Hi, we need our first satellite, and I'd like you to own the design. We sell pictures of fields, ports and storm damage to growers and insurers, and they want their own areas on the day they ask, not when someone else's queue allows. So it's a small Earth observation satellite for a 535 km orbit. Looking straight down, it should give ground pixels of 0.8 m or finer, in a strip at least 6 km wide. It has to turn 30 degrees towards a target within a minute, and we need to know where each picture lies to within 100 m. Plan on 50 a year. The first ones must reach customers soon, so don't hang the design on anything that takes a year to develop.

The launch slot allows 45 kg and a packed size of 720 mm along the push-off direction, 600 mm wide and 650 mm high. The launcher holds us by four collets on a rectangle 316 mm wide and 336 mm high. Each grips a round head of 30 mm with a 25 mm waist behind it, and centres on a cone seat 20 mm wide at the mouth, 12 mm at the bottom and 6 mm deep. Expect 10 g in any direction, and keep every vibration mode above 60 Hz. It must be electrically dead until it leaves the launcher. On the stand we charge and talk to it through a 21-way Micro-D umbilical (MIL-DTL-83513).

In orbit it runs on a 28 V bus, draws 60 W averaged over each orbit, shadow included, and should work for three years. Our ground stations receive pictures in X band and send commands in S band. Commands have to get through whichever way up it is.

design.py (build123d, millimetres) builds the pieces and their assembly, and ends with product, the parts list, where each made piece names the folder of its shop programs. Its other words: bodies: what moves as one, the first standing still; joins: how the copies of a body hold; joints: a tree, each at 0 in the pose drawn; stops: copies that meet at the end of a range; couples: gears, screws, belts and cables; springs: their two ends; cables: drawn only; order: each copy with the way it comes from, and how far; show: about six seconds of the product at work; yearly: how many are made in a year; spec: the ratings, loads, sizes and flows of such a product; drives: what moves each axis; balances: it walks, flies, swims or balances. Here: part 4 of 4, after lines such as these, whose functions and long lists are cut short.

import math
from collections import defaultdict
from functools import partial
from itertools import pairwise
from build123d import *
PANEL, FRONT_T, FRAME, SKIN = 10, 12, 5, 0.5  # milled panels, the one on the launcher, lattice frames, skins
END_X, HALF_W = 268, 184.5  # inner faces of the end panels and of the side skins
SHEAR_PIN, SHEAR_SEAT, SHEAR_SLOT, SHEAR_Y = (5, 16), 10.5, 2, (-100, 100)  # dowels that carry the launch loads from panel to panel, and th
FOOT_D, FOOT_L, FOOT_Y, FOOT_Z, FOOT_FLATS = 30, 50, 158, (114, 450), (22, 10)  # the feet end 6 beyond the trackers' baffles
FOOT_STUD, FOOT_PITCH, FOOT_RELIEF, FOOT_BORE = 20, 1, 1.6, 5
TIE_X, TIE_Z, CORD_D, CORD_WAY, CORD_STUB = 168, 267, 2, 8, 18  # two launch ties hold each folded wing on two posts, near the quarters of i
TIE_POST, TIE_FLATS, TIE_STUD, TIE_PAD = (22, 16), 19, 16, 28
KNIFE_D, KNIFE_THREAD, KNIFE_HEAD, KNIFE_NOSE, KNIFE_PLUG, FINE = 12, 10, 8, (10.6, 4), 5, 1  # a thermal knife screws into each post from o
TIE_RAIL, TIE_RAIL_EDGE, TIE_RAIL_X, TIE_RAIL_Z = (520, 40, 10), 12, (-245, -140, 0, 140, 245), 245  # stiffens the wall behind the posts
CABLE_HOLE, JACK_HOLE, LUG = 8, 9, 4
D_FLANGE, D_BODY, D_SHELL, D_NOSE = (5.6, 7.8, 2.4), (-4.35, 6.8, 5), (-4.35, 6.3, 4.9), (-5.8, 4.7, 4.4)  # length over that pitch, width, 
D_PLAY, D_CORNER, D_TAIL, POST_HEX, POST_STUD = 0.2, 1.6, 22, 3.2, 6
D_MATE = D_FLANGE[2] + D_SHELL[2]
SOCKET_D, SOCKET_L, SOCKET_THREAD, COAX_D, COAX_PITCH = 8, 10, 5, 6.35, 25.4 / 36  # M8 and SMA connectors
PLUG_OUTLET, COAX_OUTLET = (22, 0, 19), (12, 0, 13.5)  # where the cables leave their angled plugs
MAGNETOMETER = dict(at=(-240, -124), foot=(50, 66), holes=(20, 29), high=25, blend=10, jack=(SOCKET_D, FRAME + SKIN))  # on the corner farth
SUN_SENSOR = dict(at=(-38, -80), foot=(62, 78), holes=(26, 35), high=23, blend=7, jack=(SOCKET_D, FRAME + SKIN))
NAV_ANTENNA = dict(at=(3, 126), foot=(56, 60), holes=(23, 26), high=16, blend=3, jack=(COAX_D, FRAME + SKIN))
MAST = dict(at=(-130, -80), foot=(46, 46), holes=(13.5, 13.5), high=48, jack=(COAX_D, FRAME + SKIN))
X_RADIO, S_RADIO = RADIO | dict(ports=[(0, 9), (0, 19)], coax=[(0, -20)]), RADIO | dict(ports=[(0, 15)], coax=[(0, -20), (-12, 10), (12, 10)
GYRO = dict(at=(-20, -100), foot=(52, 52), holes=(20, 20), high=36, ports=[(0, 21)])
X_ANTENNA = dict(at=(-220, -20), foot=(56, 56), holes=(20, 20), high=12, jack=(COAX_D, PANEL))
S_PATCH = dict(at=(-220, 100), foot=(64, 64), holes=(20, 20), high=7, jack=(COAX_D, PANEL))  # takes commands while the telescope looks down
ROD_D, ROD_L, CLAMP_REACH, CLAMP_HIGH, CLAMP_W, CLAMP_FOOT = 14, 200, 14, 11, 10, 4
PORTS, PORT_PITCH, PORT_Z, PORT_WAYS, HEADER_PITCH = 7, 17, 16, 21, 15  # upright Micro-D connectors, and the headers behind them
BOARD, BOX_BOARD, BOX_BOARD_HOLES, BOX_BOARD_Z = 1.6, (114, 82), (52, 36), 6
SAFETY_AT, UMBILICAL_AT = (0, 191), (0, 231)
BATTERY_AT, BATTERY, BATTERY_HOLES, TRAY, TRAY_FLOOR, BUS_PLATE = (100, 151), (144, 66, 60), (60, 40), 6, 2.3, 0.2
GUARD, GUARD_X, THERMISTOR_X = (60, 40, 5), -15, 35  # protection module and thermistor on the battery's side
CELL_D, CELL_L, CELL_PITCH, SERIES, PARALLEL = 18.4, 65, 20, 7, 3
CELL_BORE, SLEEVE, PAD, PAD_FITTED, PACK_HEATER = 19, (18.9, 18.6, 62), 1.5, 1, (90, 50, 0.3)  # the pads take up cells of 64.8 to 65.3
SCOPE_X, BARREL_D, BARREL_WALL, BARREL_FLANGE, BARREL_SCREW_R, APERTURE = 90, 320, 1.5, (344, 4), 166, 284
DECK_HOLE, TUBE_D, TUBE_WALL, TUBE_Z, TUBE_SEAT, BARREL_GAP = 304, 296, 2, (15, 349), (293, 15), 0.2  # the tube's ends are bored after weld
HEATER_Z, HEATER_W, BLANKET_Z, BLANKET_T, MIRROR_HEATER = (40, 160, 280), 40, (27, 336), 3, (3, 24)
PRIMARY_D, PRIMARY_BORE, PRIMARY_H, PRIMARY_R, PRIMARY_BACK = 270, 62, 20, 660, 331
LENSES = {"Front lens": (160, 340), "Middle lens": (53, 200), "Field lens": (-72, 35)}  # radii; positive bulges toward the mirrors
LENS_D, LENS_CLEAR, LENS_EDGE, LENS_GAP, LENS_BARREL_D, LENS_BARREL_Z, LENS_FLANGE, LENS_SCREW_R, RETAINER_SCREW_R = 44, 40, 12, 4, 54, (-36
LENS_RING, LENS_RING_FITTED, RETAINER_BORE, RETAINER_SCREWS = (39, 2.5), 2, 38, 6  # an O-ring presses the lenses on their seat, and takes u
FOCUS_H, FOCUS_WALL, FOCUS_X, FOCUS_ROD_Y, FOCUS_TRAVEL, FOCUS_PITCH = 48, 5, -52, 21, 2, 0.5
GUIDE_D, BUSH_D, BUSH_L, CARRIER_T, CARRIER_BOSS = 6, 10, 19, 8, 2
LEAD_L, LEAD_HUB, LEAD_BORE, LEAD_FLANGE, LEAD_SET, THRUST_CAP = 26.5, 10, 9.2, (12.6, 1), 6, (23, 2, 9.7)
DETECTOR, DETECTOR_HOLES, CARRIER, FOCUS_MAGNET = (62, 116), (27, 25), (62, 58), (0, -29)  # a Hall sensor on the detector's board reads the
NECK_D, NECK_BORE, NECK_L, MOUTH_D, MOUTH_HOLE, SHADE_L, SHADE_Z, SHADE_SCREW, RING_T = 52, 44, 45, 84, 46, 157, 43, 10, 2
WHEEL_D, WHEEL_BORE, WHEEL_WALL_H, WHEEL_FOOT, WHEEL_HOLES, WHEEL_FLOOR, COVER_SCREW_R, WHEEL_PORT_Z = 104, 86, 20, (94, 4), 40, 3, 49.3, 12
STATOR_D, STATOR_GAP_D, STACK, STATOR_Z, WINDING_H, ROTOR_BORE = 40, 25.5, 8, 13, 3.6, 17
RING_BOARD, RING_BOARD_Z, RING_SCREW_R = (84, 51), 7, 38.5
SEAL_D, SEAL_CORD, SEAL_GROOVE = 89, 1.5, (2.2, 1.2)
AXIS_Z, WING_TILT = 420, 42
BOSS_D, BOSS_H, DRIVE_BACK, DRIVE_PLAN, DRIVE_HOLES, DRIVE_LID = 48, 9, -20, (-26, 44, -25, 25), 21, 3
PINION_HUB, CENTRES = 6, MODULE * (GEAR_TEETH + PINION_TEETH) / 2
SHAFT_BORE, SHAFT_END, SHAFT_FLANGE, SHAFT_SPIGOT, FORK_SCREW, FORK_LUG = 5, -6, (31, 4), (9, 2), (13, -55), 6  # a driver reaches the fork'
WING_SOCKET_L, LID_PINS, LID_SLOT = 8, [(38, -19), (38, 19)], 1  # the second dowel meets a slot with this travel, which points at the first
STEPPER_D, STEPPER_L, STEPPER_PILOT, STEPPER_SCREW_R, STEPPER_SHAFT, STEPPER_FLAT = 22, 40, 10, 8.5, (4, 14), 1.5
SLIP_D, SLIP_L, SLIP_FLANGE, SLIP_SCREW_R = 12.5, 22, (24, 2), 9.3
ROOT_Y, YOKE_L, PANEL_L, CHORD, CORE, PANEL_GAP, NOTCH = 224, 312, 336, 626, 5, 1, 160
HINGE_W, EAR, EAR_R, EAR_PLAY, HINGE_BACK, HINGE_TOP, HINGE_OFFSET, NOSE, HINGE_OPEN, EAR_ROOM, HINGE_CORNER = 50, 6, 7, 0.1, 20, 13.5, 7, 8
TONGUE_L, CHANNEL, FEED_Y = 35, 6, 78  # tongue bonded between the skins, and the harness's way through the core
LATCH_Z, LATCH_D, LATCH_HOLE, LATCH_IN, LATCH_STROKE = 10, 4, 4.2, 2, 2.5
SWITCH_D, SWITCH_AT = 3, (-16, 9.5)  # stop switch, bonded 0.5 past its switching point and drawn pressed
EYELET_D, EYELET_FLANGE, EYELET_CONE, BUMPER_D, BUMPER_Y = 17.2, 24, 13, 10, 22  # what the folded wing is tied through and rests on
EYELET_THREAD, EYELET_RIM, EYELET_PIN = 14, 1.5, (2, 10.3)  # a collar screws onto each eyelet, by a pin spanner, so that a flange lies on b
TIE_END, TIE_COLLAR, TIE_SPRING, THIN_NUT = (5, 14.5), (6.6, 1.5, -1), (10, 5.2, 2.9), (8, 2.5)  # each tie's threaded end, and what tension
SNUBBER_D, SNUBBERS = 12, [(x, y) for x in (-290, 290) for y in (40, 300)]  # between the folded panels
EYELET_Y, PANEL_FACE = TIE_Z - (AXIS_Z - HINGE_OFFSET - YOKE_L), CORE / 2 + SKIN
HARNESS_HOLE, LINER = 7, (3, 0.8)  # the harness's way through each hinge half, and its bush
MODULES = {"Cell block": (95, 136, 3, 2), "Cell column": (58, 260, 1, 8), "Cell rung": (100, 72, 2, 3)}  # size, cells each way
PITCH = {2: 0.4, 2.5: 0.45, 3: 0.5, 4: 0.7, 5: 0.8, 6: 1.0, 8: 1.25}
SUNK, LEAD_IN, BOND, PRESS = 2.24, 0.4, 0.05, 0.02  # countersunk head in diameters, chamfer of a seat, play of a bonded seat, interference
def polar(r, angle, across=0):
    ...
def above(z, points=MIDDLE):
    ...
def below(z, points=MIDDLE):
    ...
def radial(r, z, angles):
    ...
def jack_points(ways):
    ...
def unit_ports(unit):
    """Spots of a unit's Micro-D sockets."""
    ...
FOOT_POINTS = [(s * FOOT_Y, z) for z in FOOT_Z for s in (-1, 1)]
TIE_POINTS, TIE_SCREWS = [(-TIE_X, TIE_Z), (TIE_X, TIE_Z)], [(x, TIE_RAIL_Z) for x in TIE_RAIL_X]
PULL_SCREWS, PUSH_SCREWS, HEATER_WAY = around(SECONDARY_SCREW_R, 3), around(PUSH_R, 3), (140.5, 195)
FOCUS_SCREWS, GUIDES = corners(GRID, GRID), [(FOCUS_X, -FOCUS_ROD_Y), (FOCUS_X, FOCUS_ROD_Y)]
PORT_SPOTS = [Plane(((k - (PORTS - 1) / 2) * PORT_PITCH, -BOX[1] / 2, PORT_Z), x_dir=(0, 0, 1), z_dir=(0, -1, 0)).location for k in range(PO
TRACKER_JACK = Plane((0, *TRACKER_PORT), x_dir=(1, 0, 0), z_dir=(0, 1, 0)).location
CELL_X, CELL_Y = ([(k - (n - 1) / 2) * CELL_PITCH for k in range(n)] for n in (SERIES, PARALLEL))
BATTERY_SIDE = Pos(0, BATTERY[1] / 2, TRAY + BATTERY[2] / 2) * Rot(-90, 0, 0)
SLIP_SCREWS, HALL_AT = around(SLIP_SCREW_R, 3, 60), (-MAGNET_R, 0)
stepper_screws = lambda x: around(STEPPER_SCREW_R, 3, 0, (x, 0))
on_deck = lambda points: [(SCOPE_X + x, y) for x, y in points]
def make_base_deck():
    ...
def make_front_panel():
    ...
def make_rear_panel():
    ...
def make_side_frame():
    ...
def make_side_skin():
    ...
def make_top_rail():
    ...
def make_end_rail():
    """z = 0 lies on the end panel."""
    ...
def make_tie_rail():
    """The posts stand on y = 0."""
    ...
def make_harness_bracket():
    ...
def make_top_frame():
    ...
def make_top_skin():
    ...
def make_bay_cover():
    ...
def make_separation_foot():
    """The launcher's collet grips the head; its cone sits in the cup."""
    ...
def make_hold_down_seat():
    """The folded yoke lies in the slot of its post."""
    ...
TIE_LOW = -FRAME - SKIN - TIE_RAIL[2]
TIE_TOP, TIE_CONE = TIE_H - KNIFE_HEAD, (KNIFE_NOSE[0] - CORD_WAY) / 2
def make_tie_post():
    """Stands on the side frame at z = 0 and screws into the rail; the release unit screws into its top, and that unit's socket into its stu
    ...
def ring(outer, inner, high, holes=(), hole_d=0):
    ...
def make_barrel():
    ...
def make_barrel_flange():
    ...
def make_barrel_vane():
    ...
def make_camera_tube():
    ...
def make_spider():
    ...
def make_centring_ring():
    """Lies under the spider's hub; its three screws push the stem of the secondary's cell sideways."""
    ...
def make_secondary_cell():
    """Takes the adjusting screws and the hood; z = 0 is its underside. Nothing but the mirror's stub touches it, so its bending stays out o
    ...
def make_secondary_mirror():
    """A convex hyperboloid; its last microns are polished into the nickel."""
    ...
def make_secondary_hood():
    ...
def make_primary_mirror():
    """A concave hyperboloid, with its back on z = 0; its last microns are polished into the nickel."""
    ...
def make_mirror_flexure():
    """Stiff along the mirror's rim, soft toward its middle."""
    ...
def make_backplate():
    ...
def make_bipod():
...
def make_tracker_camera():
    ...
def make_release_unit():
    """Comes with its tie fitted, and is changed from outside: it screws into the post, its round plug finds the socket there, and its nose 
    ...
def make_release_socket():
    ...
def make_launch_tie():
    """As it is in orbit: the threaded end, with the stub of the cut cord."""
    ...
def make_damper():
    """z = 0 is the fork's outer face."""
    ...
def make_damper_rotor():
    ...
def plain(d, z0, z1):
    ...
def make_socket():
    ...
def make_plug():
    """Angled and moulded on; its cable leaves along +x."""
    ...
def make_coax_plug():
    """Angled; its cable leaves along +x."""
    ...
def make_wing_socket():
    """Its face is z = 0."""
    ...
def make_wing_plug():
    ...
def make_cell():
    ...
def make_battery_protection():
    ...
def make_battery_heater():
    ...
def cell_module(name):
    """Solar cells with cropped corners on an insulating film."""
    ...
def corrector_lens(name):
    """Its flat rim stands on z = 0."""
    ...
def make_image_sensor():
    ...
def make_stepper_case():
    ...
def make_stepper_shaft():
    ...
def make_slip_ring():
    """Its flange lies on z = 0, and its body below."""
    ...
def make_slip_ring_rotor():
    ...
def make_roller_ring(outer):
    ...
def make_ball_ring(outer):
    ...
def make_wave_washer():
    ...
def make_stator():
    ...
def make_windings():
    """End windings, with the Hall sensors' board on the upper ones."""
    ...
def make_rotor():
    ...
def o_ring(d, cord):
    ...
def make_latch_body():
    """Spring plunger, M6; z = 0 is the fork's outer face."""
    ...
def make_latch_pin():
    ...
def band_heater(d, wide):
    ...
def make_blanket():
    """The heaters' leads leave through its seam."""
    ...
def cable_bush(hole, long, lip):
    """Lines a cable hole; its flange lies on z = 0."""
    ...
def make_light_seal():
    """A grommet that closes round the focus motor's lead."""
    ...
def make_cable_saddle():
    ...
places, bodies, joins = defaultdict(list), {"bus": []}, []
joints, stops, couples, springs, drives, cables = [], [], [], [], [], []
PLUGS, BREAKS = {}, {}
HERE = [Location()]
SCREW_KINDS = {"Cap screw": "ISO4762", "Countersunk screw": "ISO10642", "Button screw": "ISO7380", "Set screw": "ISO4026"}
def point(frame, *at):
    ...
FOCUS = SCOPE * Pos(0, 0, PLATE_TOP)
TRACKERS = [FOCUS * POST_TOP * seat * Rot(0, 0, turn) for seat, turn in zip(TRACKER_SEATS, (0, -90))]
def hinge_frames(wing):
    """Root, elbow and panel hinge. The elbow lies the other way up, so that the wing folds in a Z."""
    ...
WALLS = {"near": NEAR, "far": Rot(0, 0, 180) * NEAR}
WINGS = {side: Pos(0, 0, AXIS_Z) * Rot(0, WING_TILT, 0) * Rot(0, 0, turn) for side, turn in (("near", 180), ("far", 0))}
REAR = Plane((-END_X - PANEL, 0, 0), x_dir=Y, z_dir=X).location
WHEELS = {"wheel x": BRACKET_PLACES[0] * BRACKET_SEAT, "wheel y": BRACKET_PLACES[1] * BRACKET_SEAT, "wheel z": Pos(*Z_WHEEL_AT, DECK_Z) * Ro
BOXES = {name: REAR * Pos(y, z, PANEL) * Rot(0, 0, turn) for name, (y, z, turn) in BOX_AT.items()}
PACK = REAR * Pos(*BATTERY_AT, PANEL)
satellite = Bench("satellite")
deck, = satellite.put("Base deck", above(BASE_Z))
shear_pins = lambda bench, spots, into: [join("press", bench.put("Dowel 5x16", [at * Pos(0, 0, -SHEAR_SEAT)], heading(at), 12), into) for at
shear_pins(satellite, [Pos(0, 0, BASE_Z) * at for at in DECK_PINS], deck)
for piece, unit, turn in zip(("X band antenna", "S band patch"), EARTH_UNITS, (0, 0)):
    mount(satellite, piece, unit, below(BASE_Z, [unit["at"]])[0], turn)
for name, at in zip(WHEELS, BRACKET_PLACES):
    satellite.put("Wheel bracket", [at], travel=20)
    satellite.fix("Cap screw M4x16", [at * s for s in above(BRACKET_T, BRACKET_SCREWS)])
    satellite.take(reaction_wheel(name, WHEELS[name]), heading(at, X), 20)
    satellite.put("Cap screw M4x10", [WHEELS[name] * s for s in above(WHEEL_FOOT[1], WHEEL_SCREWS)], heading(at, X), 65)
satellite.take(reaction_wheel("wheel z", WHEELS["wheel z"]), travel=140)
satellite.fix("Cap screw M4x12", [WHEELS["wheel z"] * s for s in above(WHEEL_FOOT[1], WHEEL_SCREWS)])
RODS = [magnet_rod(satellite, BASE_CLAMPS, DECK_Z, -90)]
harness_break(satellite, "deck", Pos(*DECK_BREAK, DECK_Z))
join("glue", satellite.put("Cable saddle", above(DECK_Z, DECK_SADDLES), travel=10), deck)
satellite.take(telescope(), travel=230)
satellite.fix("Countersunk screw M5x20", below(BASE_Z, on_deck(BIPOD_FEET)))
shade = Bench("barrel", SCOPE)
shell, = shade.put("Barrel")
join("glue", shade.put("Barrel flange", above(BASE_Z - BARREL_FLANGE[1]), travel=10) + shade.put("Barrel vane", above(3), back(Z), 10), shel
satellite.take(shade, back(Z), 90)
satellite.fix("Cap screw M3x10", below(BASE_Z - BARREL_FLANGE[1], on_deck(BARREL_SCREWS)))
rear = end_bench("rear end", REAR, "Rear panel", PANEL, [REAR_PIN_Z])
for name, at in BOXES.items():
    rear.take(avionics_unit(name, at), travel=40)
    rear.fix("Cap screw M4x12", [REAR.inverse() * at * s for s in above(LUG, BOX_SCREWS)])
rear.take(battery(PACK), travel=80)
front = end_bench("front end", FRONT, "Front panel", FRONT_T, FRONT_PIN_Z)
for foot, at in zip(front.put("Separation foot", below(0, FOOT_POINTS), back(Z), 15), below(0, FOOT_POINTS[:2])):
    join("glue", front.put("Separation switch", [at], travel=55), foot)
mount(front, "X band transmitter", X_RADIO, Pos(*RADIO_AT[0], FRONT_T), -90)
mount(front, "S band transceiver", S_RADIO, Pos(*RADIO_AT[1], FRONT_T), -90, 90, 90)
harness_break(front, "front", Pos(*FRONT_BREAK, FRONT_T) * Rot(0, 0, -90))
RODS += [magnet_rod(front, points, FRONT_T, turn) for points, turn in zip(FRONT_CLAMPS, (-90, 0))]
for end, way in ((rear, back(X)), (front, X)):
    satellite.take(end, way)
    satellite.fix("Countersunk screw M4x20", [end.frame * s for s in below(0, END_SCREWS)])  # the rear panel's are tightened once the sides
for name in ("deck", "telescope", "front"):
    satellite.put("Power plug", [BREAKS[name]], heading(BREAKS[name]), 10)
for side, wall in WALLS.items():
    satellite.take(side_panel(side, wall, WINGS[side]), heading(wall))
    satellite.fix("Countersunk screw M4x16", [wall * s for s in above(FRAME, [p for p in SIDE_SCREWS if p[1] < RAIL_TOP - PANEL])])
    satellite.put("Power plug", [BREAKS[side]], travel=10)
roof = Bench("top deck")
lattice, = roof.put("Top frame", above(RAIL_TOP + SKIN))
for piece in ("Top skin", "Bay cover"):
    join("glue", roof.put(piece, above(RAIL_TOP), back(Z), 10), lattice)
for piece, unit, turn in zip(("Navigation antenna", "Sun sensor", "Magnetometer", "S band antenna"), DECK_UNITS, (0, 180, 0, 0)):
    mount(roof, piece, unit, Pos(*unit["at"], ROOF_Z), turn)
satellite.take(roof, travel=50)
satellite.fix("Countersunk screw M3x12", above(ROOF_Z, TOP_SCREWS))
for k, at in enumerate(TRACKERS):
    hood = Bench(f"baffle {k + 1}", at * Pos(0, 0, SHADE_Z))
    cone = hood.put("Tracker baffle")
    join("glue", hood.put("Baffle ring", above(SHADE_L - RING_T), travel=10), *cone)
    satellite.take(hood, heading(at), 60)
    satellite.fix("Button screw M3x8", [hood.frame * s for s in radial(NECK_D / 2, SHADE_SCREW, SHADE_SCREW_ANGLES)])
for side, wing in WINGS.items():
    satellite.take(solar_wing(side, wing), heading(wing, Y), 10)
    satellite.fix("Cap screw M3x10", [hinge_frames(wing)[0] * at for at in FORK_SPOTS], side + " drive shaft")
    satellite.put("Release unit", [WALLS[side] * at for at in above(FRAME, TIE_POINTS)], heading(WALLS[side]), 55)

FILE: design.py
# Harness and supply rails
#   array    two wings through their plugs, slip rings and diodes to the battery's node, 34 V, 3.2 A each on doubled contacts of 3 A and 150 V;
#            strings of 16 or 18 cells, whose flat links on each panel end at one drawn lead
#   battery  7 cells in series by 3, 22 to 28.7 V, through its protection module, the safety plug, a 10 A fuse and a shunt that reads both ways, on four contacts a pole
#   bus      28 V, 8 A at most, behind two switches in series, each of which one separation switch holds open; ahead of them the battery loses 75 uA, and its protection module's own
#   branches computer, drive unit, heaters and knives, and again each radio, the gyro and each wheel, behind an electronic breaker that can be switched
#   5 V      from the computer board, switched and limited one by one: a 3 A converter for the detector, and a 0.5 A regulator each for the trackers, sun sensor and magnetometer
#   3.3 V    the computer's own, from a converter that feeds nothing else
# Motors and what they report to:
#   wheels (1 A peak each)  a 2.5 A three-phase driver on each wheel's board, with the Hall sensors; bus and CAN from drive port 3
#   wing steppers (0.2 A)   two 3.6 A bridges each on the drive board, ports 5 and 1, with the Hall switches
#   focus stepper (0.2 A)   two more bridges, port 2, with the detector's Hall sensor over CAN; the magnetic rods (0.04 A) have one bridge each, port 6
#   heaters and knives      protected switches on the power board, ports 6 and 5; the hinges' stop switches share the arrays' ports 3 and 4
# Comparators, without software, short the wings at 28.4 and 28.7 V and free them 0.7 V lower; the controller does so too while the battery is cold, and warms it.
# The umbilical charges the battery and reaches the CAN bus. The detector's data goes straight to the X band transmitter's memory, on four shielded pairs.
# Pulling the safety plug breaks the battery's lead, and pressing either separation switch opens the bus; each stops every drive.
# Each side wall, the front panel, the deck and the telescope part from the harness at one socket, and every unit at its own.
WIRE_WHITE, WIRE_RED, WIRE_DARK, COAX = "white plastic", "red plastic", "black rubber", "#b5733c plastic"
HEADER_Y, WHEEL_LEAD_R, WHEEL_HEADER_R, BOW = -34, 29.5, 36, (9.5, 4.6)
HEADER_X = [(k - (PORTS - 1) / 2) * HEADER_PITCH for k in range(PORTS)]


def cable(d, corners, finish=WIRE_WHITE):
    """Corners are (body, point); each bend is a little over three diameters in radius."""
    ways, through = [(b - a).normalized() for (_, a), (_, b) in pairwise(corners)], []
    for (body, at), before, after in zip(corners, [ways[0], *ways], [*ways, ways[-1]]):
        reach = (3 * d + 0.3) * math.tan(math.radians(before.get_angle(after)) / 2)
        ends = [(at - before * reach, before), (at + after * reach, after)] if reach > 0.01 else [(at, after)]
        through += [[body, [round(v, 2) for v in p], [round(v, 4) + 0 for v in way]] for p, way in ends]
    cables.append({"d": d, "finish": finish, "through": through})


def laid(frame, *points, body="bus"):
    return [(body, (frame * Pos(*p)).position) for p in points]


def harness(d, start, end, axes, *lanes, last=(), body="bus", finish=WIRE_WHITE):
    """Straight runs along the axes in turn: the last run along each goes to the end's own coordinate, the others to the lanes."""
    points, lanes = [list(start)], iter(lanes)
    for k, name in enumerate(axes):
        axis = "xyz".index(name)
        points.append([*points[-1][:axis], next(lanes) if name in axes[k + 1:] else list(end)[axis], *points[-1][axis + 1:]])
    cable(d, laid(Location(), *points[:-1]) + laid(Location(), points[-1], *last, body=body), finish)


def tail(at, along=0):
    """Where a lead leaves a Micro-D plug; several lie side by side."""
    return point(at, along, 0, D_TAIL)


def cups(at, along=0):
    """Where a lead leaves the back of a Micro-D socket."""
    return point(at, along, 0, -D_BODY[2])


def port(unit, k, along=0):
    return tail(BOXES[unit] * PORT_SPOTS[k], along)


power, computer, drive = (partial(port, unit) for unit in BOXES)
for box in BOXES.values():
    for at, x in zip(PORT_SPOTS, HEADER_X):
        cable(2, laid(box, cups(at), (x, HEADER_Y, PORT_Z), (x, HEADER_Y, BOX_BOARD_Z + BOARD)))
for frame in WHEELS.values():
    top, coil = RING_BOARD_Z + BOARD, STATOR_Z + STACK + 4
    cable(1, laid(frame, (WHEEL_D / 2 - 1 - SOCKET_L, 0, WHEEL_PORT_Z + 1), (WHEEL_HEADER_R, 0, WHEEL_PORT_Z + 1), (WHEEL_HEADER_R, 0, top)))
    for s in (-1, 1):  # phases and Hall sensors
        cable(1.2, laid(frame, (s * (STATOR_D / 2 - 1.5), 0, coil), (s * WHEEL_LEAD_R, 0, coil), (s * WHEEL_LEAD_R, 0, top)), WIRE_RED)

lead_z, pole = TRAY_FLOOR + PAD_FITTED + BUS_PLATE + 1.1, CELL_X[-1] + CELL_D / 2
guard, top_lead = lambda x, y: point(PACK * BATTERY_SIDE, GUARD_X + x, y, GUARD[2]), point(PACK, pole, 0, 2 * TRAY + BATTERY[2] - lead_z)
safety, umbilical = (REAR * at for at in below(0, [SAFETY_AT, UMBILICAL_AT]))
foil, heater_way = SCOPE_X - TUBE_D / 2 - 0.35, (*on_deck([polar(*HEATER_WAY)])[0], PRIMARY_BACK - 15)
supply, data = (point(FOCUS, 0, s * DETECTOR[1] / 2, CARRIER_Z - CARRIER_BOSS - BOARD / 2) for s in (-1, 1))
outlet = lambda piece, k=0: point(PLUGS[piece][k], *COAX_OUTLET)
angled = lambda name: point(PLUGS[name][0], *PLUG_OUTLET)
near, far, ahead, floor, camera = (BREAKS[name] for name in ("near", "far", "front", "deck", "telescope"))
X_BAND, S_BAND, trackers = "X band transmitter", "S band transceiver", [at * TRACKER_JACK for at in TRACKERS]

# On the rear panel
harness(4, power(0), computer(6), "zyz", 280, finish=WIRE_RED)
harness(4, power(1), drive(0), "zyz", 265, finish=WIRE_RED)
harness(4, computer(2), drive(4), "z")
harness(2, power(2, -3), guard(-2, 0), "zxz", 196, finish=WIRE_DARK)
harness(2, guard(-25, 8), point(PACK, -pole, 0, lead_z), "zyxzy", 205, 15, finish=WIRE_DARK)
harness(1.2, guard(-21, -4), point(PACK, -pole, -2.2, lead_z), "zyxzy", 209, 11)  # taps of the cells' plates, through each tray
harness(1.2, guard(23, -8), Vector(top_lead) + (0, 0, 2.2), "zxyzy", 208, 176)
harness(2, cups(safety, 3), top_lead, "xzyzy", 210, 180, finish=WIRE_RED)
harness(2, power(2), cups(safety, -3), "zyzx", 260, finish=WIRE_RED)
harness(1, power(2, 3), point(PACK * BATTERY_SIDE, THERMISTOR_X, 0, 2), "zyxz", 204)
harness(2, power(5, -6), cups(umbilical), "zyx")
harness(2, power(6, -3), point(PACK, 20, -BATTERY[1] / 2 - PACK_HEATER[2], 53), "zxzyxz", 196, -192, 110)

harness(4, power(3), tail(near, -5), "zxzyz", 278, 320, finish=WIRE_RED)
harness(4, power(4), tail(far, 5), "zxzyz", 278, 320, finish=WIRE_RED)
harness(3, drive(5), tail(near), "zyxzxz", 270, -130, 320)
harness(3, drive(1), tail(far), "zyxzyz", 258, -86, 318)
harness(2, power(5, -2), tail(near, 5), "zyxzxyz", 280, 104, -108, 322)
harness(2, power(5, 2), tail(far, -5), "zyxzyz", 276, 120, 314)
harness(2, power(5, 6), tail(ahead, -3), "zxzyzxzxy", 290, -230, 230, 181, 108, 224)
harness(2, drive(6, -3), tail(ahead, 3), "zxzyzxzy", 256, -234, 228, 181, 104)
harness(2, drive(6, 3), tail(floor), "zyxzxy", 252, -170, -46)
harness(3, power(6, 3), tail(camera, 3), "zxzy", 262)
harness(2.5, drive(2), tail(camera, -3), "zxzyxzy", 254, -96, 318, 144)
harness(2.5, drive(3, -5), angled("wheel x"), "zxzyx", 260, -234)
harness(2.5, drive(3), angled("wheel y"), "zyzxyx", 254, -74, -234)
harness(2.5, drive(3, 5), angled("wheel z"), "zyxzyz", 254, -116, 230)
harness(2.5, computer(1, -3), point(trackers[0], 0, 0, D_TAIL + 12), "zxzyzx", 284, -110, 320, last=[tail(trackers[0])])
harness(2.5, computer(1, 3), point(trackers[1], 0, 0, D_TAIL + 12), "zxyzxz", 288, -116, 364, last=[tail(trackers[1])])
harness(2.5, computer(3, 5), tail(PLUGS["Gyro"][0]), "zxzx", 288, -230)
harness(2, computer(3), angled("Sun sensor"), "zxyzyx", 284, -92, -66)
harness(2, computer(3, -5), angled("Magnetometer"), "zyxzx", 290, -210)
harness(2.5, computer(4), supply, "zxzxy", 288, -232, body="focus carrier", finish=WIRE_RED)
harness(3, computer(0), tail(PLUGS[S_BAND][0]), "zxyzyzxyzyz", 274, -230, -132, 226, 177, 100, -110, 300)
harness(3, computer(5), tail(PLUGS[X_BAND][0]), "zxzyzxyzxz", 258, -226, 224, 177, 108, 222, 302)
harness(2.5, tail(PLUGS[X_BAND][1]), data, "zyzxy", 298, 124, body="focus carrier", finish=COAX)
harness(2.5, outlet(X_BAND, 2), outlet("X band antenna"), "zyxyzyzx", 104, 177, -180, 156, 126, finish=COAX)
harness(2.5, outlet(S_BAND, 1), outlet("S band patch"), "zxyxyxzyzx", 100, 256, 181, -232, 156, -184, 126, finish=COAX)
harness(2.5, outlet(S_BAND, 3), outlet("S band antenna"), "zyxzx", 412, -110, finish=COAX)
harness(2.5, outlet(S_BAND, 2), outlet("Navigation antenna"), "zyxyzx", 408, -82, 60, finish=COAX)

# Behind the breaks, each panel's own leads
for side, s in (("near", -1), ("far", 1)):
    lid, way = WALLS[side] * Pos(0, AXIS_Z, FRAME + DRIVE_BACK - DRIVE_LID), lambda along: cups(BREAKS[side], s * along)
    harness(4, way(-6), point(lid, 0, 0, -SLIP_L), "zxzyzyxy", 266, -60, 292, s * 180, s * 105, finish=WIRE_RED)
    harness(2.5, way(-2), point(lid, CENTRES, -STEPPER_D / 2, 4.3 - STEPPER_L), "zyzxyzxyz", 272, s * 136, 300, -62, s * 175, 392)
    harness(2, way(1), point(lid, *HALL_AT, -5), "zyzxyzxyzy", 272, s * 132, 304, -58, s * 175, 387, s * 154)
    knife_y = s * (HALF_W - TIE_RAIL[2] - 4)
    harness(1.6, way(4), (TIE_X, knife_y, TIE_Z), "zxzyxyzy", 262, -56, 300, s * 180, s * 164)
    harness(1.6, way(7), (-TIE_X, knife_y, TIE_Z), "zxy")
harness(2.5, cups(camera, -6), point(FOCUS, FOCUS_X - STEPPER_D / 2, 0, 10), "yzxyzx", 32, 394, 10)
harness(1.2, cups(camera, -2), heater_way, "yzxyz", 32, 364, last=[(*on_deck([polar(PRIMARY_D / 2 + 0.35, HEATER_WAY[1])])[0], heater_way[2])])
harness(2, cups(camera, 1), (foil, 0, HEATER_Z[2] + 5), "yxzyx", 32, -80)
harness(2, cups(camera, 4), (foil, 0, HEATER_Z[1] + HEATER_W - 5), "yxzyx", 36, -80)
harness(2, cups(camera, 7), (foil - 1, 0, HEATER_Z[1] - 4), "yxzyx", 40, -80, last=[(foil - 1, 0, HEATER_Z[0] + HEATER_W - 5)])  # down the blanket's seam
harness(2, cups(floor), point(RODS[0], 0, 0, -ROD_L / 2), "yzyxzx", -126, 130, -128)
harness(2, cups(ahead, -2), point(RODS[2], 0, 3, -ROD_L / 2), "yzyxz", 88, 148)
harness(2, cups(ahead, -6), point(RODS[1], 0, 3, -ROD_L / 2), "yxy", 108)
harness(2, cups(ahead, 2), (END_X - 2, FOOT_Y, FOOT_Z[0]), "yxyzx", 126, 234)
harness(2, cups(ahead, 6), (END_X - 2, -FOOT_Y, FOOT_Z[0]), "yzyzx", -144, 100)

for side, wing in WINGS.items():
    links = [f"{side} {name}" for name in ("drive shaft", "yoke", "inner panel", "outer panel")]
    hinges, rotor = (ROOT_Y, ROOT_Y + YOKE_L, ROOT_Y + YOKE_L + PANEL_L), HALF_W - DRIVE_FACE + SHAFT_END - 0.5

    def along_wing(x, z, count):
        """From the wing's plug through so many hinges. At each it bows to the axis, which is its slack for folding."""
        bow = lambda k: [(k + (y > 0), (x, hinges[k] + y, z - (-1) ** k * HINGE_OFFSET * (abs(y) == BOW[1]))) for y in (-BOW[0], -BOW[1], BOW[1], BOW[0])]
        return laid(wing, (x, ROOT_Y - HINGE_OPEN, z), body=links[0]) + [laid(wing, at, body=links[link])[0] for k in range(count) for link, at in bow(k)]

    cable(4, laid(wing, (0, rotor, 0), (0, ROOT_Y - HINGE_BACK + SHAFT_SPIGOT[1] - WING_SOCKET_L, 0), body=links[0]), WIRE_RED)
    for x, count in ((-1.05, 2), (1.05, 3)):  # the strings of each panel; the leads are potted in the tongues and the cores
        feed = hinges[count - 1] + FEED_Y
        cable(2, along_wing(x, 0, count) + laid(wing, (x, feed - 4, 0), (x, feed, PANEL_FACE), body=links[count]), WIRE_DARK)
    for k, frame in enumerate(hinge_frames(wing)[:2]):  # the stop switches
        x, z, lane = *SWITCH_AT, HINGE_OFFSET + 1.8
        loop = laid(frame, (0, -HINGE_OPEN + 3, lane), (0, -HINGE_OPEN + 3, 17), (x, -HINGE_OPEN + 3, 17), (x, -HINGE_BACK - 3, 17), (x, -HINGE_BACK - 3, z), (x, -HINGE_BACK, z), body=links[k])
        cable(0.8, along_wing(0, 1.8 - 3.6 * k, k) + loop, WIRE_DARK)

AL, SHEET, HARD_AL, TI, STAINLESS, BRONZE = "aluminium 6061-T6", "aluminium 5052-H32", "aluminium 7075-T6", "titanium grade 2", "stainless steel 303", "phosphor bronze"
DARK, BLACK, GOLD, WHITE, BLUE = "#333338 paint", "black anodised aluminium", "#d0a040 paint", "#e2dcd4 paint", "#2d5f92 paint"
MADE = [
    (AL, DARK, ["Base deck", "Front panel", "Rear panel", "Side frame", "Top frame", "Top rail", "Hold down seat", "Barrel flange"]),
    (SHEET, GOLD, ["Side skin", "Top skin"]),
    (SHEET, "#17171a paint", ["Bay cover", "Camera tube", "Barrel vane"]),
    (SHEET, "#45454c paint", ["Barrel"]),
    (TI, "#1c1c1f paint", ["Separation foot", "Yoke tube"]),
    (TI, "titanium", ["Bipod", "Mirror flexure", "Drive shaft"]),
    (AL, BLACK, ["Spider", "Secondary hood", "Backplate", "Lens barrel", "Primary baffle", "Lens spacer", "Lens retainer", "Focus housing", "Focus carrier", "Tracker post", "Tracker block",
                 "Avionics box", "Box lid", "Wheel cover", "Tie cone", "Tie cup"]),
    (AL, "chrome", ["Primary mirror", "Secondary mirror"]),  # polished nickel under silver; the figuring and its measurement are an optical shop's
    (AL, WHITE, ["Tracker baffle", "Baffle ring"]),
    (AL, "aluminium", ["Wheel base", "Wheel cap", "Rod clamp", "Battery block", "Drive lid", "Bearing clamp"]),
    (AL, "aluminium", ["Wheel bracket"]),
    (AL, "gold", ["Drive housing"]),
    (STAINLESS, "stainless steel", ["Guide rod", "Lead screw", "Wheel shaft", "Flywheel", "Pinion", "Hinge pin", "Spring pin"]),
    (BRONZE, "bronze", ["Guide bush", "Lead nut", "Drive gear"]),  # they run in a dry lubricant
    (HARD_AL, BLACK, ["Root fork", "Yoke eye", "Yoke fork", "Panel eye", "Panel fork"]),
    ("stainless spring steel 301", "blackened steel", ["Hinge spring"]),
    ("stainless steel 304", "stainless steel", ["Focus spring"]),
    (SHEET, BLUE, ["Inner skin", "Outer skin"]),
    (SHEET, DARK, ["Inner back skin", "Outer back skin"]),
    ("foam", "#26303c plastic", ["Inner core", "Outer core"]),  # rigid PMI structural foam of 110 kg/m3, shear modulus 50 MPa
    ("phenolic laminate", "#8a5a2b plastic", ["Battery tray"]),
    ("steel DC01", "bright steel", ["Bus plate", "End plate"]),  # battery strip, which comes nickel-plated from the mill
    ("FR4", "green", ["Power board", "Computer board", "Drive board", "Wheel board", "Detector board"]),
    (AL, DARK, ["End rail"]),
    (AL, "aluminium", ["Tie rail"]),
    (TI, "#1c1c1f paint", ["Tie post"]),
    (AL, BLACK, ["Centring ring", "Sensor shroud"]),
    (BRONZE, "bronze", ["Thrust cap"]),
    (STAINLESS, "stainless steel", ["Wheel spacer"]),
    ("foam", "#26303c plastic", ["Battery pad"]),  # soft silicone foam
    (AL, BLACK, ["Secondary cell", "Tie collar"]),
    (AL, "aluminium", ["Harness bracket"])]


def thread(d, at, depth, male=False, pitch=None):
    return {"male": male, "d": d, "pitch": pitch or PITCH[d], "from": point(at, 0, 0, 0), "to": point(at, 0, 0, -depth)}


def bought(name, finish, grams, material="aluminium", **more):
    return {"bought": name, "material": material, "finish": finish, "grams": grams, **more}


def jack_thread(unit):
    d, wall = unit["jack"]
    return [thread(d, below(-wall - 9)[0], 6.5, True, COAX_PITCH if d == COAX_D else FINE)]


def post_threads(ways, spots=HERE, male=False):
    """Of the jack posts on a unit's sockets, or of a plug's screws."""
    return [thread(2, at * s, 3 if male else 4, male) for at in spots for s in above(D_MATE, jack_points(ways))]


def radio_threads(unit):
    return post_threads(9, unit_ports(unit)) + [thread(COAX_D, s, 6.5, True, COAX_PITCH) for s in above(unit["high"] + 9, unit["coax"])]


def micro_d(what, ways, grams, threads=()):
    return bought(f"Micro-D {what}, {ways} ways of 3 A, 150 V", "nickel", grams, **({"threads": threads} if threads else {}))


STEPPER = "stepper motor 22 mm, 28 V 0.2 A, with planetary gearbox 100 to 1, 0.3 N m"
WHEEL_MOTOR = "vacuum-grade frameless brushless motor, stator 40, 28 V, 0.1 N m, with Hall board and side leads"
OUTPUT_BEARING = "crossed roller bearing 20 x 36 x 8, split outer ring, 3.1 kN"
WHEEL_BEARING = "precision ball bearing 8 x 16 x 5, shielded, vacuum grease"
SLIP_RING, PLUNGER = "capsule slip ring 12.5 mm, 12 ways of 2 A", "index plunger M6, pin 4 mm, dry-lubricated, with its own light spring, 1 to 2 N"
ROTARY_DAMPER = "rotary viscous damper 11 mm, 0.15 N m s, sealed for vacuum"
pieces = {name: {"folder": name.lower().replace(" back", "").replace(" ", "_"), "material": material, "finish": finish} for material, finish, names in MADE for name in names}
pieces["Tracker baffle"]["inside"] = "black paint"
pieces["Hinge spring"]["flexible"] = True
for name, threads in {
        "Front panel": [thread(FOOT_STUD, s, FRONT_T, False, FOOT_PITCH) for s in above(FRONT_T, FOOT_POINTS)],
        "Separation foot": [thread(FOOT_STUD, Pos(0, 0, -FOOT_RELIEF), FRONT_T - FOOT_RELIEF - 0.3, True, FOOT_PITCH)],
        "Focus housing": [thread(4, s, 9) for s in above(FOCUS_H, GUIDES)], "Guide rod": [thread(4, Pos(0, 0, -1.2), 5.8, True)],
        "Lead screw": [thread(6, Pos(0, 0, LEAD_L), LEAD_L - LEAD_HUB - 1, True, FOCUS_PITCH)], "Lead nut": [thread(6, Pos(0, 0, CARRIER_T + 1.5), CARRIER_T + 1.5, False, FOCUS_PITCH)],
        "Tie rail": [thread(TIE_STUD, Pos(x, 0, TIE_RAIL[2]), TIE_RAIL[2], False, FINE) for x, _ in TIE_POINTS],
        "Tie post": [thread(TIE_STUD, Pos(0, 0, -2), -TIE_LOW - 2, True, FINE), *(thread(KNIFE_D, s, KNIFE_THREAD, False, FINE) for s in below(TIE_LOW) + above(TIE_TOP))],
        **dict.fromkeys(("Tie cone", "Tie cup"), [thread(EYELET_THREAD, Pos(0, 0, -1.6), -EYELET_END - 1.6, True, FINE)]),
        "Tie collar": [thread(EYELET_THREAD, Location(), -EYELET_END, False, FINE)]}.items():
    pieces[name]["threads"] = threads
pieces |= {name: {"bought": f"{SCREW_KINDS[kind]} {name.split()[-1]}", **({"finish": "blackened steel"} if kind != "Cap screw" else {})} for name in places if (kind := name.rpartition(" ")[0]) in SCREW_KINDS}
pieces |= {name: {"bought": "ISO2338 " + name.split()[-1], "finish": "blackened steel"} for name in places if name.startswith("Dowel")}
pieces |= {name: bought(f"triple-junction solar cell module {l} x {w} with cover glass, {round(l * w * 3.1e-4, 1)} W", "#2c2a3a paint", round(l * w * 1.5e-3), "glass") for name, (l, w, *_) in MODULES.items()}
for kind in ("Power", "Signal"):
    pieces[kind + " socket"] = micro_d(f"panel socket, keyed for {kind.lower()}", PORT_WAYS, 4)
    pieces[kind + " plug"] = micro_d(f"cable plug with backshell and jack screws, keyed for {kind.lower()}", PORT_WAYS, 9, post_threads(PORT_WAYS, male=True))
pieces |= {
    "Flywheel nut": {"bought": "ISO4032 M6"},
    "Tie nut": {"bought": "ISO4035 M5", "finish": "blackened steel"},
    "Battery cell": bought("18650 lithium-ion cell, 3.6 V 3.3 Ah, in its bare nickel-plated can", "bright steel", 47, "steel"),  # the usual plastic wrap would gas out in vacuum
    "Index magnet": {"bought": "MAGNET 3x2"},
    "Wheel seal": {"bought": f"ORING {SEAL_D}x{SEAL_CORD}"},
    "Lens ring": {"bought": "ORING {}x{}".format(*LENS_RING), "material": "silicone"},  # low-outgassing
    "Wheel bearing outer ring": bought(WHEEL_BEARING, "ground steel", 2.4, "bearing steel"),
    "Wheel bearing inner ring": bought(WHEEL_BEARING, "ground steel", 1.6, "bearing steel"),
    "Wave washer": bought("wave spring washer 15.6 x 12.8 x 0.2, 20 N", "bright steel", 0.1, "spring steel", flexible=True),
    "Wheel stator": bought(WHEEL_MOTOR, "steel", 29.5, "laminated silicon steel"),
    "Wheel windings": bought(WHEEL_MOTOR, "copper", 31.5, "copper, potted"),
    "Wheel rotor": bought(WHEEL_MOTOR, "nickel", 22.4, "steel ring with neodymium magnets"),
    "Output bearing outer ring": bought(OUTPUT_BEARING, "ground steel", 23.6, "bearing steel"),
    "Output bearing inner ring": bought(OUTPUT_BEARING, "ground steel", 16.4, "bearing steel"),
    "Stepper": bought(STEPPER, "steel", 82, "steel", threads=[thread(2, s, 4) for s in above(0, stepper_screws(0))]),
    "Stepper shaft": bought(STEPPER, "ground steel", 3, "steel"),
    "Slip ring": bought(SLIP_RING, "black plastic", 9),
    "Slip ring rotor": bought(SLIP_RING, "gold", 3, "brass"),

    "Latch body": bought(PLUNGER, "blackened steel", 3.5, "stainless steel", threads=[thread(6, Location(), EAR - 0.2, True)]),
    "Latch pin": bought(PLUNGER, "blackened steel", 2.5, "stainless steel"),
    "Hall switch": bought("Hall proximity switch 4 mm, 5 V", "steel", 1.5, "stainless steel"),
    "Stop switch": bought("sealed plunger switch 3 mm, 5 V, 0.5 N", "steel", 0.6, "stainless steel"),
    "Separation switch": bought("sealed plunger separation switch 5 mm, 28 V 1 A", "steel", 7, "stainless steel"),
    "Release unit": bought("thermal knife hold-down release M12 with cone and round plug, 28 V 15 W", "aluminium", 20, threads=[thread(KNIFE_D, Pos(0, 0, TIE_TOP), KNIFE_THREAD - 2, True, FINE)]),
    "Release socket": bought("round push-fit socket M12 for a hold-down release, 2 ways of 3 A", "nickel", 5, threads=[thread(KNIFE_D, Pos(0, 0, TIE_LOW + KNIFE_THREAD - 2), KNIFE_THREAD - 2, True, FINE)]),
    "Launch tie": bought("aramid launch tie 2 mm with a threaded end M5, 2 kN", "blackened steel", 2.5, "stainless steel", threads=[thread(TIE_END[0], Pos(0, 0, TIE_COLLAR[2]), TIE_END[1] + TIE_COLLAR[2], True)]),
    "Tie spring": bought("four disc springs DIN 2093 A10 in series, 325 N", "blackened steel", 0.9, "spring steel"),
    "Damper": bought(ROTARY_DAMPER, "blackened steel", 5, "stainless steel"),
    "Damper rotor": bought(ROTARY_DAMPER, "steel", 4, "stainless steel"),
    "Socket cap": bought(f"cap with jack screws for a Micro-D socket, {PORT_WAYS} ways", "nickel", 4, threads=post_threads(PORT_WAYS, male=True)),
    "Unit plug": micro_d("cable plug with backshell and jack screws", 9, 6, post_threads(9, male=True)),
    "Jack post": bought("Micro-D jack post M2", "stainless steel", 0.4, "stainless steel", threads=[thread(2, Location(), POST_STUD, True), thread(2, Pos(0, 0, D_SHELL[2]), 4)]),
    "Socket": bought("keyed circular panel socket M8 to IEC 61076-2, 8 ways of 1.5 A, sealed", "nickel", 5, "brass",
                     threads=[thread(SOCKET_D, Location(), SOCKET_THREAD, True, FINE), thread(SOCKET_D, Pos(0, 0, 9), 6.5, True, FINE)]),
    "Plug": bought("keyed angled circular cable plug M8 to IEC 61076-2, 8 ways of 1.5 A", "nickel", 9, "brass", threads=[thread(SOCKET_D, Pos(0, 0, 9), 6.5, False, FINE)]),
    "Coax plug": bought("angled SMA cable plug", "gold", 5, "brass", threads=[thread(COAX_D, Pos(0, 0, 9), 6.5, False, COAX_PITCH)]),
    "Wing socket": bought("keyed push-fit circular socket 7 mm, 7 ways of 3 A, 100 V", "nickel", 1.2, "brass"),
    "Wing plug": bought("keyed push-fit circular plug 7 mm, 7 ways of 3 A, 100 V", "nickel", 1.2, "brass"),
    "Magnetic rod": bought("magnetorquer rod 5 A m2, 14 x 200, 28 V 1 W", "copper", 230, "copper on an iron core"),
    "Gyro": bought("three-axis fibre gyro, 28 V 4 W", "aluminium", 260, threads=post_threads(9, unit_ports(GYRO))),
    "Tracker camera": bought("star tracker camera head, 5 V 1.5 W", "#2a2620 paint", 260, threads=[thread(3, s, 6) for s in radial(NECK_BORE / 2, SHADE_Z + SHADE_SCREW, SHADE_SCREW_ANGLES)] + post_threads(9, [TRACKER_JACK])),
    "X band transmitter": bought("X-band transmitter with 512 GB image memory, 28 V 30 W", "aluminium", 270, threads=radio_threads(X_RADIO)),
    "S band transceiver": bought("S-band transceiver with two antenna ports and navigation receiver, 28 V 6 W", "aluminium", 250, threads=radio_threads(S_RADIO)),
    "X band antenna": bought("X-band patch array antenna", "white paint", 60, threads=jack_thread(X_ANTENNA)),
    "S band patch": bought("S-band patch antenna", "white paint", 50, threads=jack_thread(S_PATCH)),
    "S band antenna": bought("S-band quadrifilar antenna", "#a9a7a0 paint", 70, threads=jack_thread(MAST)),
    "Navigation antenna": bought("GNSS patch antenna", "#2a2620 paint", 95, threads=jack_thread(NAV_ANTENNA)),
    "Sun sensor": bought("digital sun sensor, 5 V 0.3 W", "#e3c04e paint", 150, threads=jack_thread(SUN_SENSOR)),
    "Magnetometer": bought("three-axis fluxgate magnetometer, 5 V 0.5 W", "#e3c04e paint", 85, threads=jack_thread(MAGNETOMETER)),
    **{name: bought(f"fused silica lens {LENS_D} mm, radii {a} and {b}, coated", "clear glass", grams, "glass") for (name, (a, b)), grams in zip(LENSES.items(), (41, 43, 30))},
    "Image sensor": bought("CMOS image sensor, 2.5 micron pixels, LVDS lanes, 3.3 V 1.2 W", "black plastic", 5, "ceramic"),
    "Heater": bought("polyimide foil heater 28 V 5 W with thermistor and thermal fuse", "#c87a1e plastic", 16, "polyimide", flexible=True),
    "Mirror heater": bought("polyimide foil heater 28 V 3 W with thermistor and thermal fuse", "#c87a1e plastic", 9, "polyimide", flexible=True),
    "Battery heater": bought("polyimide foil heater 28 V 15 W with thermostat and thermal fuse", "#c87a1e plastic", 3, "polyimide", flexible=True),
    "Cell sleeve": bought("insulating sleeve for an 18650 cell, 0.15 thick", "#c87a1e plastic", 0.8, "polyimide"),
    "Blanket": bought("multilayer insulation blanket, 20 layers", "gold", 195, "polyimide foam and film", flexible=True),
    "Cable bush": bought("insulating cable bush for an 8 mm hole", "white plastic", 0.3, "nylon"),
    "Light seal": bought("black grommet for an 8 mm hole and a 2.5 mm cable", "black rubber", 0.3, "silicone"),
    "Hinge bush": bought("insulating cable bush for a 7 mm hole", "black plastic", 0.1, "nylon"),
    "Bumper": bought("bonded spacer pad 10 x 4.5", "black plastic", 0.5, "PEEK"),
    "Snubber": bought("bonded spacer pad 12 x 8", "black plastic", 1.2, "PEEK"),
    "Cable saddle": bought("bonded cable saddle with tie", "white plastic", 1.5, "PEEK"),
    "Battery protection": bought("lithium battery protection module (BMS), 7 cells in series, 15 A, with balancing", "green plastic", 22, "epoxy"),
    "Battery thermistor": bought("NTC thermistor 10 k", "black plastic", 0.3, "epoxy")}

if __name__ == "__main__":
    def copies(name, shape):
        return [at * shape for at in places[name]]

    assembly = Compound(children=[
        *copies("Base deck", make_base_deck()),  # Base deck
        *copies("Front panel", make_front_panel()),  # Front panel
        *copies("Rear panel", make_rear_panel()),  # Rear panel
        *copies("Side frame", make_side_frame()),  # Side frame
        *copies("Top frame", make_top_frame()),  # Top frame
        *copies("Top rail", make_top_rail()),  # Top rail
        *copies("Hold down seat", make_hold_down_seat()),  # Hold down seat
        *copies("Barrel flange", make_barrel_flange()),  # Barrel flange
        *copies("Side skin", make_side_skin()),  # Side skin
        *copies("Top skin", make_top_skin()),  # Top skin
        *copies("Bay cover", make_bay_cover()),  # Bay cover
        *copies("Camera tube", make_camera_tube()),  # Camera tube
        *copies("Barrel vane", make_barrel_vane()),  # Barrel vane
        *copies("Barrel", make_barrel()),  # Barrel
        *copies("Separation foot", make_separation_foot()),  # Separation foot
        *copies("Yoke tube", make_yoke_tube()),  # Yoke tube
        *copies("Bipod", make_bipod()),  # Bipod
        *copies("Mirror flexure", make_mirror_flexure()),  # Mirror flexure
        *copies("Drive shaft", make_drive_shaft()),  # Drive shaft
        *copies("Spider", make_spider()),  # Spider
        *copies("Secondary hood", make_secondary_hood()),  # Secondary hood
        *copies("Backplate", make_backplate()),  # Backplate
        *copies("Lens barrel", make_lens_barrel()),  # Lens barrel
        *copies("Primary baffle", make_primary_baffle()),  # Primary baffle
        *copies("Lens spacer", make_lens_spacer()),  # Lens spacer
        *copies("Lens retainer", make_lens_retainer()),  # Lens retainer
        *copies("Focus housing", make_focus_housing()),  # Focus housing
        *copies("Focus carrier", make_focus_carrier()),  # Focus carrier
        *copies("Tracker post", make_tracker_post()),  # Tracker post
        *copies("Tracker block", make_tracker_block()),  # Tracker block
        *copies("Avionics box", make_avionics_box()),  # Avionics box
        *copies("Box lid", make_box_lid()),  # Box lid
        *copies("Wheel cover", make_wheel_cover()),  # Wheel cover
        *copies("Tie cone", make_tie_cone()),  # Tie cone
        *copies("Tie cup", make_tie_cup()),  # Tie cup
        *copies("Primary mirror", make_primary_mirror()),  # Primary mirror
        *copies("Secondary mirror", make_secondary_mirror()),  # Secondary mirror
        *copies("Tracker baffle", make_tracker_baffle()),  # Tracker baffle
        *copies("Baffle ring", make_baffle_ring()),  # Baffle ring
        *copies("Wheel base", make_wheel_base()),  # Wheel base
        *copies("Wheel cap", make_wheel_cap()),  # Wheel cap
        *copies("Rod clamp", make_rod_clamp()),  # Rod clamp
        *copies("Battery block", make_battery_block()),  # Battery block
        *copies("Drive lid", make_drive_lid()),  # Drive lid
        *copies("Bearing clamp", make_bearing_clamp()),  # Bearing clamp
        *copies("Wheel bracket", make_wheel_bracket()),  # Wheel bracket
        *copies("Drive housing", make_drive_housing()),  # Drive housing
        *copies("Guide rod", make_guide_rod()),  # Guide rod
        *copies("Lead screw", make_lead_screw()),  # Lead screw
        *copies("Wheel shaft", make_wheel_shaft()),  # Wheel shaft
        *copies("Flywheel", make_flywheel()),  # Flywheel
        *copies("Pinion", make_pinion()),  # Pinion
        *copies("Hinge pin", make_hinge_pin()),  # Hinge pin
        *copies("Spring pin", make_spring_pin()),  # Spring pin
        *copies("Guide bush", make_guide_bush()),  # Guide bush
        *copies("Lead nut", make_lead_nut()),  # Lead nut
        *copies("Drive gear", make_drive_gear()),  # Drive gear
        *copies("Root fork", make_root_fork()),  # Root fork
        *copies("Yoke eye", make_yoke_eye()),  # Yoke eye
        *copies("Yoke fork", make_yoke_fork()),  # Yoke fork
        *copies("Panel eye", make_panel_eye()),  # Panel eye
        *copies("Panel fork", make_panel_fork()),  # Panel fork
        *copies("Hinge spring", make_hinge_spring()),  # Hinge spring
        *copies("Focus spring", make_focus_spring()),  # Focus spring
        *copies("Inner skin", make_inner_skin()),  # Inner skin
        *copies("Outer skin", make_outer_skin()),  # Outer skin
        *copies("Inner back skin", make_inner_back_skin()),  # Inner back skin
        *copies("Outer back skin", make_outer_back_skin()),  # Outer back skin
        *copies("Inner core", make_inner_core()),  # Inner core
        *copies("Outer core", make_outer_core()),  # Outer core
        *copies("Battery tray", make_battery_tray()),  # Battery tray
        *copies("Bus plate", make_bus_plate()),  # Bus plate
        *copies("End plate", make_end_plate()),  # End plate
        *copies("Power board", make_power_board()),  # Power board
        *copies("Computer board", make_computer_board()),  # Computer board
        *copies("Drive board", make_drive_board()),  # Drive board
        *copies("Wheel board", make_wheel_board()),  # Wheel board
        *copies("Detector board", make_detector_board()),  # Detector board
        *copies("End rail", make_end_rail()),  # End rail
        *copies("Tie rail", make_tie_rail()),  # Tie rail
        *copies("Tie post", make_tie_post()),  # Tie post
        *copies("Centring ring", make_centring_ring()),  # Centring ring
        *copies("Sensor shroud", make_sensor_shroud()),  # Sensor shroud
        *copies("Thrust cap", make_thrust_cap()),  # Thrust cap
        *copies("Wheel spacer", make_wheel_spacer()),  # Wheel spacer
        *copies("Battery pad", make_battery_pad()),  # Battery pad
        *copies("Secondary cell", make_secondary_cell()),  # Secondary cell
        *copies("Tie collar", make_tie_collar()),  # Tie collar
        *copies("Harness bracket", make_harness_bracket()),  # Harness bracket
        *copies("Cap screw M3x8", screw("ISO4762 M3x8")),  # Cap screw M3x8
        *copies("Cap screw M2x5", screw("ISO4762 M2x5")),  # Cap screw M2x5
        *copies("Cap screw M2x8", screw("ISO4762 M2x8")),  # Cap screw M2x8
        *copies("Cap screw M2.5x8", screw("ISO4762 M2.5x8")),  # Cap screw M2.5x8
        *copies("Cap screw M4x10", screw("ISO4762 M4x10")),  # Cap screw M4x10
        *copies("Cap screw M2x10", screw("ISO4762 M2x10")),  # Cap screw M2x10
        *copies("Cap screw M4x12", screw("ISO4762 M4x12")),  # Cap screw M4x12
        *copies("Countersunk screw M4x25", screw("ISO10642 M4x25")),  # Countersunk screw M4x25
        *copies("Cap screw M2x6", screw("ISO4762 M2x6")),  # Cap screw M2x6
        *copies("Cap screw M3x10", screw("ISO4762 M3x10")),  # Cap screw M3x10
        *copies("Set screw M3x4", screw("ISO4026 M3x4")),  # Set screw M3x4
        *copies("Cap screw M4x16", screw("ISO4762 M4x16")),  # Cap screw M4x16
        *copies("Cap screw M3x25", screw("ISO4762 M3x25")),  # Cap screw M3x25
        *copies("Button screw M3x6", screw("ISO7380 M3x6")),  # Button screw M3x6
        *copies("Cap screw M5x16", screw("ISO4762 M5x16")),  # Cap screw M5x16
        *copies("Countersunk screw M5x20", screw("ISO10642 M5x20")),  # Countersunk screw M5x20
        *copies("Cap screw M3x6", screw("ISO4762 M3x6")),  # Cap screw M3x6
        *copies("Cap screw M4x80", screw("ISO4762 M4x80")),  # Cap screw M4x80
        *copies("Countersunk screw M4x20", screw("ISO10642 M4x20")),  # Countersunk screw M4x20
        *copies("Countersunk screw M4x16", screw("ISO10642 M4x16")),  # Countersunk screw M4x16
        *copies("Cap screw M2.5x12", screw("ISO4762 M2.5x12")),  # Cap screw M2.5x12
        *copies("Countersunk screw M3x12", screw("ISO10642 M3x12")),  # Countersunk screw M3x12
        *copies("Countersunk screw M3x10", screw("ISO10642 M3x10")),  # Countersunk screw M3x10
        *copies("Button screw M3x8", screw("ISO7380 M3x8")),  # Button screw M3x8
        *copies("Set screw M3x3", screw("ISO4026 M3x3")),  # Set screw M3x3
        *copies("Set screw M3x8", screw("ISO4026 M3x8")),  # Set screw M3x8
        *copies("Set screw M4x8", screw("ISO4026 M4x8")),  # Set screw M4x8
        *copies("Cap screw M3x16", screw("ISO4762 M3x16")),  # Cap screw M3x16
        *copies("Dowel 3x10", dowel(10)),  # Dowel 3x10
        *copies("Dowel 3x40", dowel(40)),  # Dowel 3x40
        *copies("Dowel 3x6", dowel(6)),  # Dowel 3x6
        *copies("Dowel 5x16", dowel(*SHEAR_PIN[::-1])),  # Dowel 5x16
        *copies("Cell block", cell_module("Cell block")),  # Cell block
        *copies("Cell column", cell_module("Cell column")),  # Cell column
        *copies("Cell rung", cell_module("Cell rung")),  # Cell rung
        *copies("Flywheel nut", nut(6, 10, 5.2)),  # Flywheel nut
        *copies("Tie nut", nut(TIE_END[0], *THIN_NUT)),  # Tie nut
        *copies("Battery cell", make_cell()),  # Battery cell
        *copies("Index magnet", plain(3, 0, 2)),  # Index magnet
        *copies("Wheel seal", o_ring(SEAL_D, SEAL_CORD)),  # Wheel seal
        *copies("Lens ring", o_ring(*LENS_RING)),  # Lens ring
        *copies("Wheel bearing outer ring", make_ball_ring(True)),  # Wheel bearing outer ring
        *copies("Wheel bearing inner ring", make_ball_ring(False)),  # Wheel bearing inner ring
        *copies("Wave washer", make_wave_washer()),  # Wave washer
        *copies("Wheel stator", make_stator()),  # Wheel stator
        *copies("Wheel windings", make_windings()),  # Wheel windings
        *copies("Wheel rotor", make_rotor()),  # Wheel rotor
        *copies("Output bearing outer ring", make_roller_ring(True)),  # Output bearing outer ring
        *copies("Output bearing inner ring", make_roller_ring(False)),  # Output bearing inner ring
        *copies("Stepper", make_stepper_case()),  # Stepper
        *copies("Stepper shaft", make_stepper_shaft()),  # Stepper shaft
        *copies("Slip ring", make_slip_ring()),  # Slip ring
        *copies("Slip ring rotor", make_slip_ring_rotor()),  # Slip ring rotor

        *copies("Latch body", make_latch_body()),  # Latch body
        *copies("Latch pin", make_latch_pin()),  # Latch pin
        *copies("Hall switch", plain(4, -5, 9)),  # Hall switch
        *copies("Stop switch", plain(SWITCH_D, NOSE - HINGE_BACK, 0)),  # Stop switch
        *copies("Separation switch", plain(FOOT_BORE - 2 * BOND, -FRONT_T - 2, FOOT_L - 2)),  # Separation switch
        *copies("Release unit", make_release_unit()),  # Release unit
        *copies("Release socket", make_release_socket()),  # Release socket
        *copies("Launch tie", make_launch_tie()),  # Launch tie
        *copies("Tie spring", ring(*TIE_SPRING)),  # Tie spring
        *copies("Damper", make_damper()),  # Damper
        *copies("Damper rotor", make_damper_rotor()),  # Damper rotor
        *copies("Socket", make_socket()),  # Socket
        *copies("Signal socket", d_socket(PORT_WAYS)),  # Signal socket
        *copies("Power socket", d_socket(PORT_WAYS)),  # Power socket
        *copies("Jack post", make_jack_post()),  # Jack post
        *copies("Socket cap", d_plug(PORT_WAYS, False)),  # Socket cap
        *copies("Wing socket", make_wing_socket()),  # Wing socket
        *copies("Plug", make_plug()),  # Plug
        *copies("Signal plug", d_plug(PORT_WAYS)),  # Signal plug
        *copies("Power plug", d_plug(PORT_WAYS)),  # Power plug
        *copies("Unit plug", d_plug(9)),  # Unit plug
        *copies("Coax plug", make_coax_plug()),  # Coax plug
        *copies("Wing plug", make_wing_plug()),  # Wing plug
        *copies("Magnetic rod", plain(ROD_D, -ROD_L / 2, ROD_L / 2)),  # Magnetic rod
        *copies("Gyro", footed_unit(GYRO)),  # Gyro
        *copies("Tracker camera", make_tracker_camera()),  # Tracker camera
        *copies("X band transmitter", footed_unit(X_RADIO)),  # X band transmitter
        *copies("S band transceiver", footed_unit(S_RADIO)),  # S band transceiver
        *copies("X band antenna", footed_unit(X_ANTENNA, 28)),  # X band antenna
        *copies("S band antenna", make_mast_antenna()),  # S band antenna
        *copies("S band patch", make_patch_antenna()),  # S band patch
        *copies("Navigation antenna", footed_unit(NAV_ANTENNA)),  # Navigation antenna
        *copies("Sun sensor", footed_unit(SUN_SENSOR)),  # Sun sensor
        *copies("Magnetometer", footed_unit(MAGNETOMETER)),  # Magnetometer
        *copies("Front lens", corrector_lens("Front lens")),  # Front lens
        *copies("Middle lens", corrector_lens("Middle lens")),  # Middle lens
        *copies("Field lens", corrector_lens("Field lens")),  # Field lens
        *copies("Image sensor", make_image_sensor()),  # Image sensor
        *copies("Heater", band_heater(TUBE_D, HEATER_W)),  # Heater
        *copies("Mirror heater", band_heater(PRIMARY_D, MIRROR_HEATER[1])),  # Mirror heater
        *copies("Battery heater", make_battery_heater()),  # Battery heater
        *copies("Cell sleeve", ring(*SLEEVE)),  # Cell sleeve
        *copies("Blanket", make_blanket()),  # Blanket
        *copies("Cable bush", cable_bush(CABLE_HOLE, FRAME, 1)),  # Cable bush
        *copies("Light seal", make_light_seal()),  # Light seal
        *copies("Hinge bush", cable_bush(HARNESS_HOLE, *LINER)),  # Hinge bush
        *copies("Bumper", plain(BUMPER_D, 0, 3 * HINGE_OFFSET - PANEL_FACE - HINGE_TOP)),  # Bumper
        *copies("Snubber", plain(SNUBBER_D, 0, 2 * (HINGE_OFFSET - PANEL_FACE))),  # Snubber
        *copies("Cable saddle", make_cable_saddle()),  # Cable saddle
        *copies("Battery protection", make_battery_protection()),  # Battery protection
        *copies("Battery thermistor", plain(6, 0, 2)),  # Battery thermistor
    ])

wing_moves = lambda name, value: {f"{side} {name}": value for side in WINGS}
wheel_moves = lambda turns: {name: 360 * turns for name in WHEELS}
latches = lambda out: {j["name"]: out for j in joints if j["name"].endswith("latch")}
folded = lambda share: wing_moves("root", 90 * share) | wing_moves("elbow", 180 * share) | wing_moves("panel hinge", 180 * share)

product = {
    "name": "Earth observation satellite",
    "yearly": 50,
    "pieces": pieces,
    "bodies": bodies,
    "joins": joins,
    "joints": joints,
    "stops": stops,
    "couples": couples,
    "springs": springs,
    "drives": drives,
    "cables": cables,
    "order": satellite.steps,
    "balances": True,
    "show": [
        {"move": wing_moves("wing drive", -WING_TILT) | latches(LATCH_STROKE), "seconds": 0.7},
        {"move": folded(1), "seconds": 1.3},
        {"move": folded(0), "seconds": 1.8},
        {"move": latches(0), "seconds": 0.2},
        {"move": wing_moves("wing drive", 138) | wheel_moves(2) | {"focus": FOCUS_TRAVEL}, "seconds": 1.8},
        {"move": wing_moves("wing drive", 0) | wheel_moves(4) | {"focus": 0}, "seconds": 1.2}],
    "spec": {"volts": 28, "watts": 60, "hot": {copy: 25 for copy in bodies["bus"] if "heater" in copy.lower()},
             "grams": 40000}}
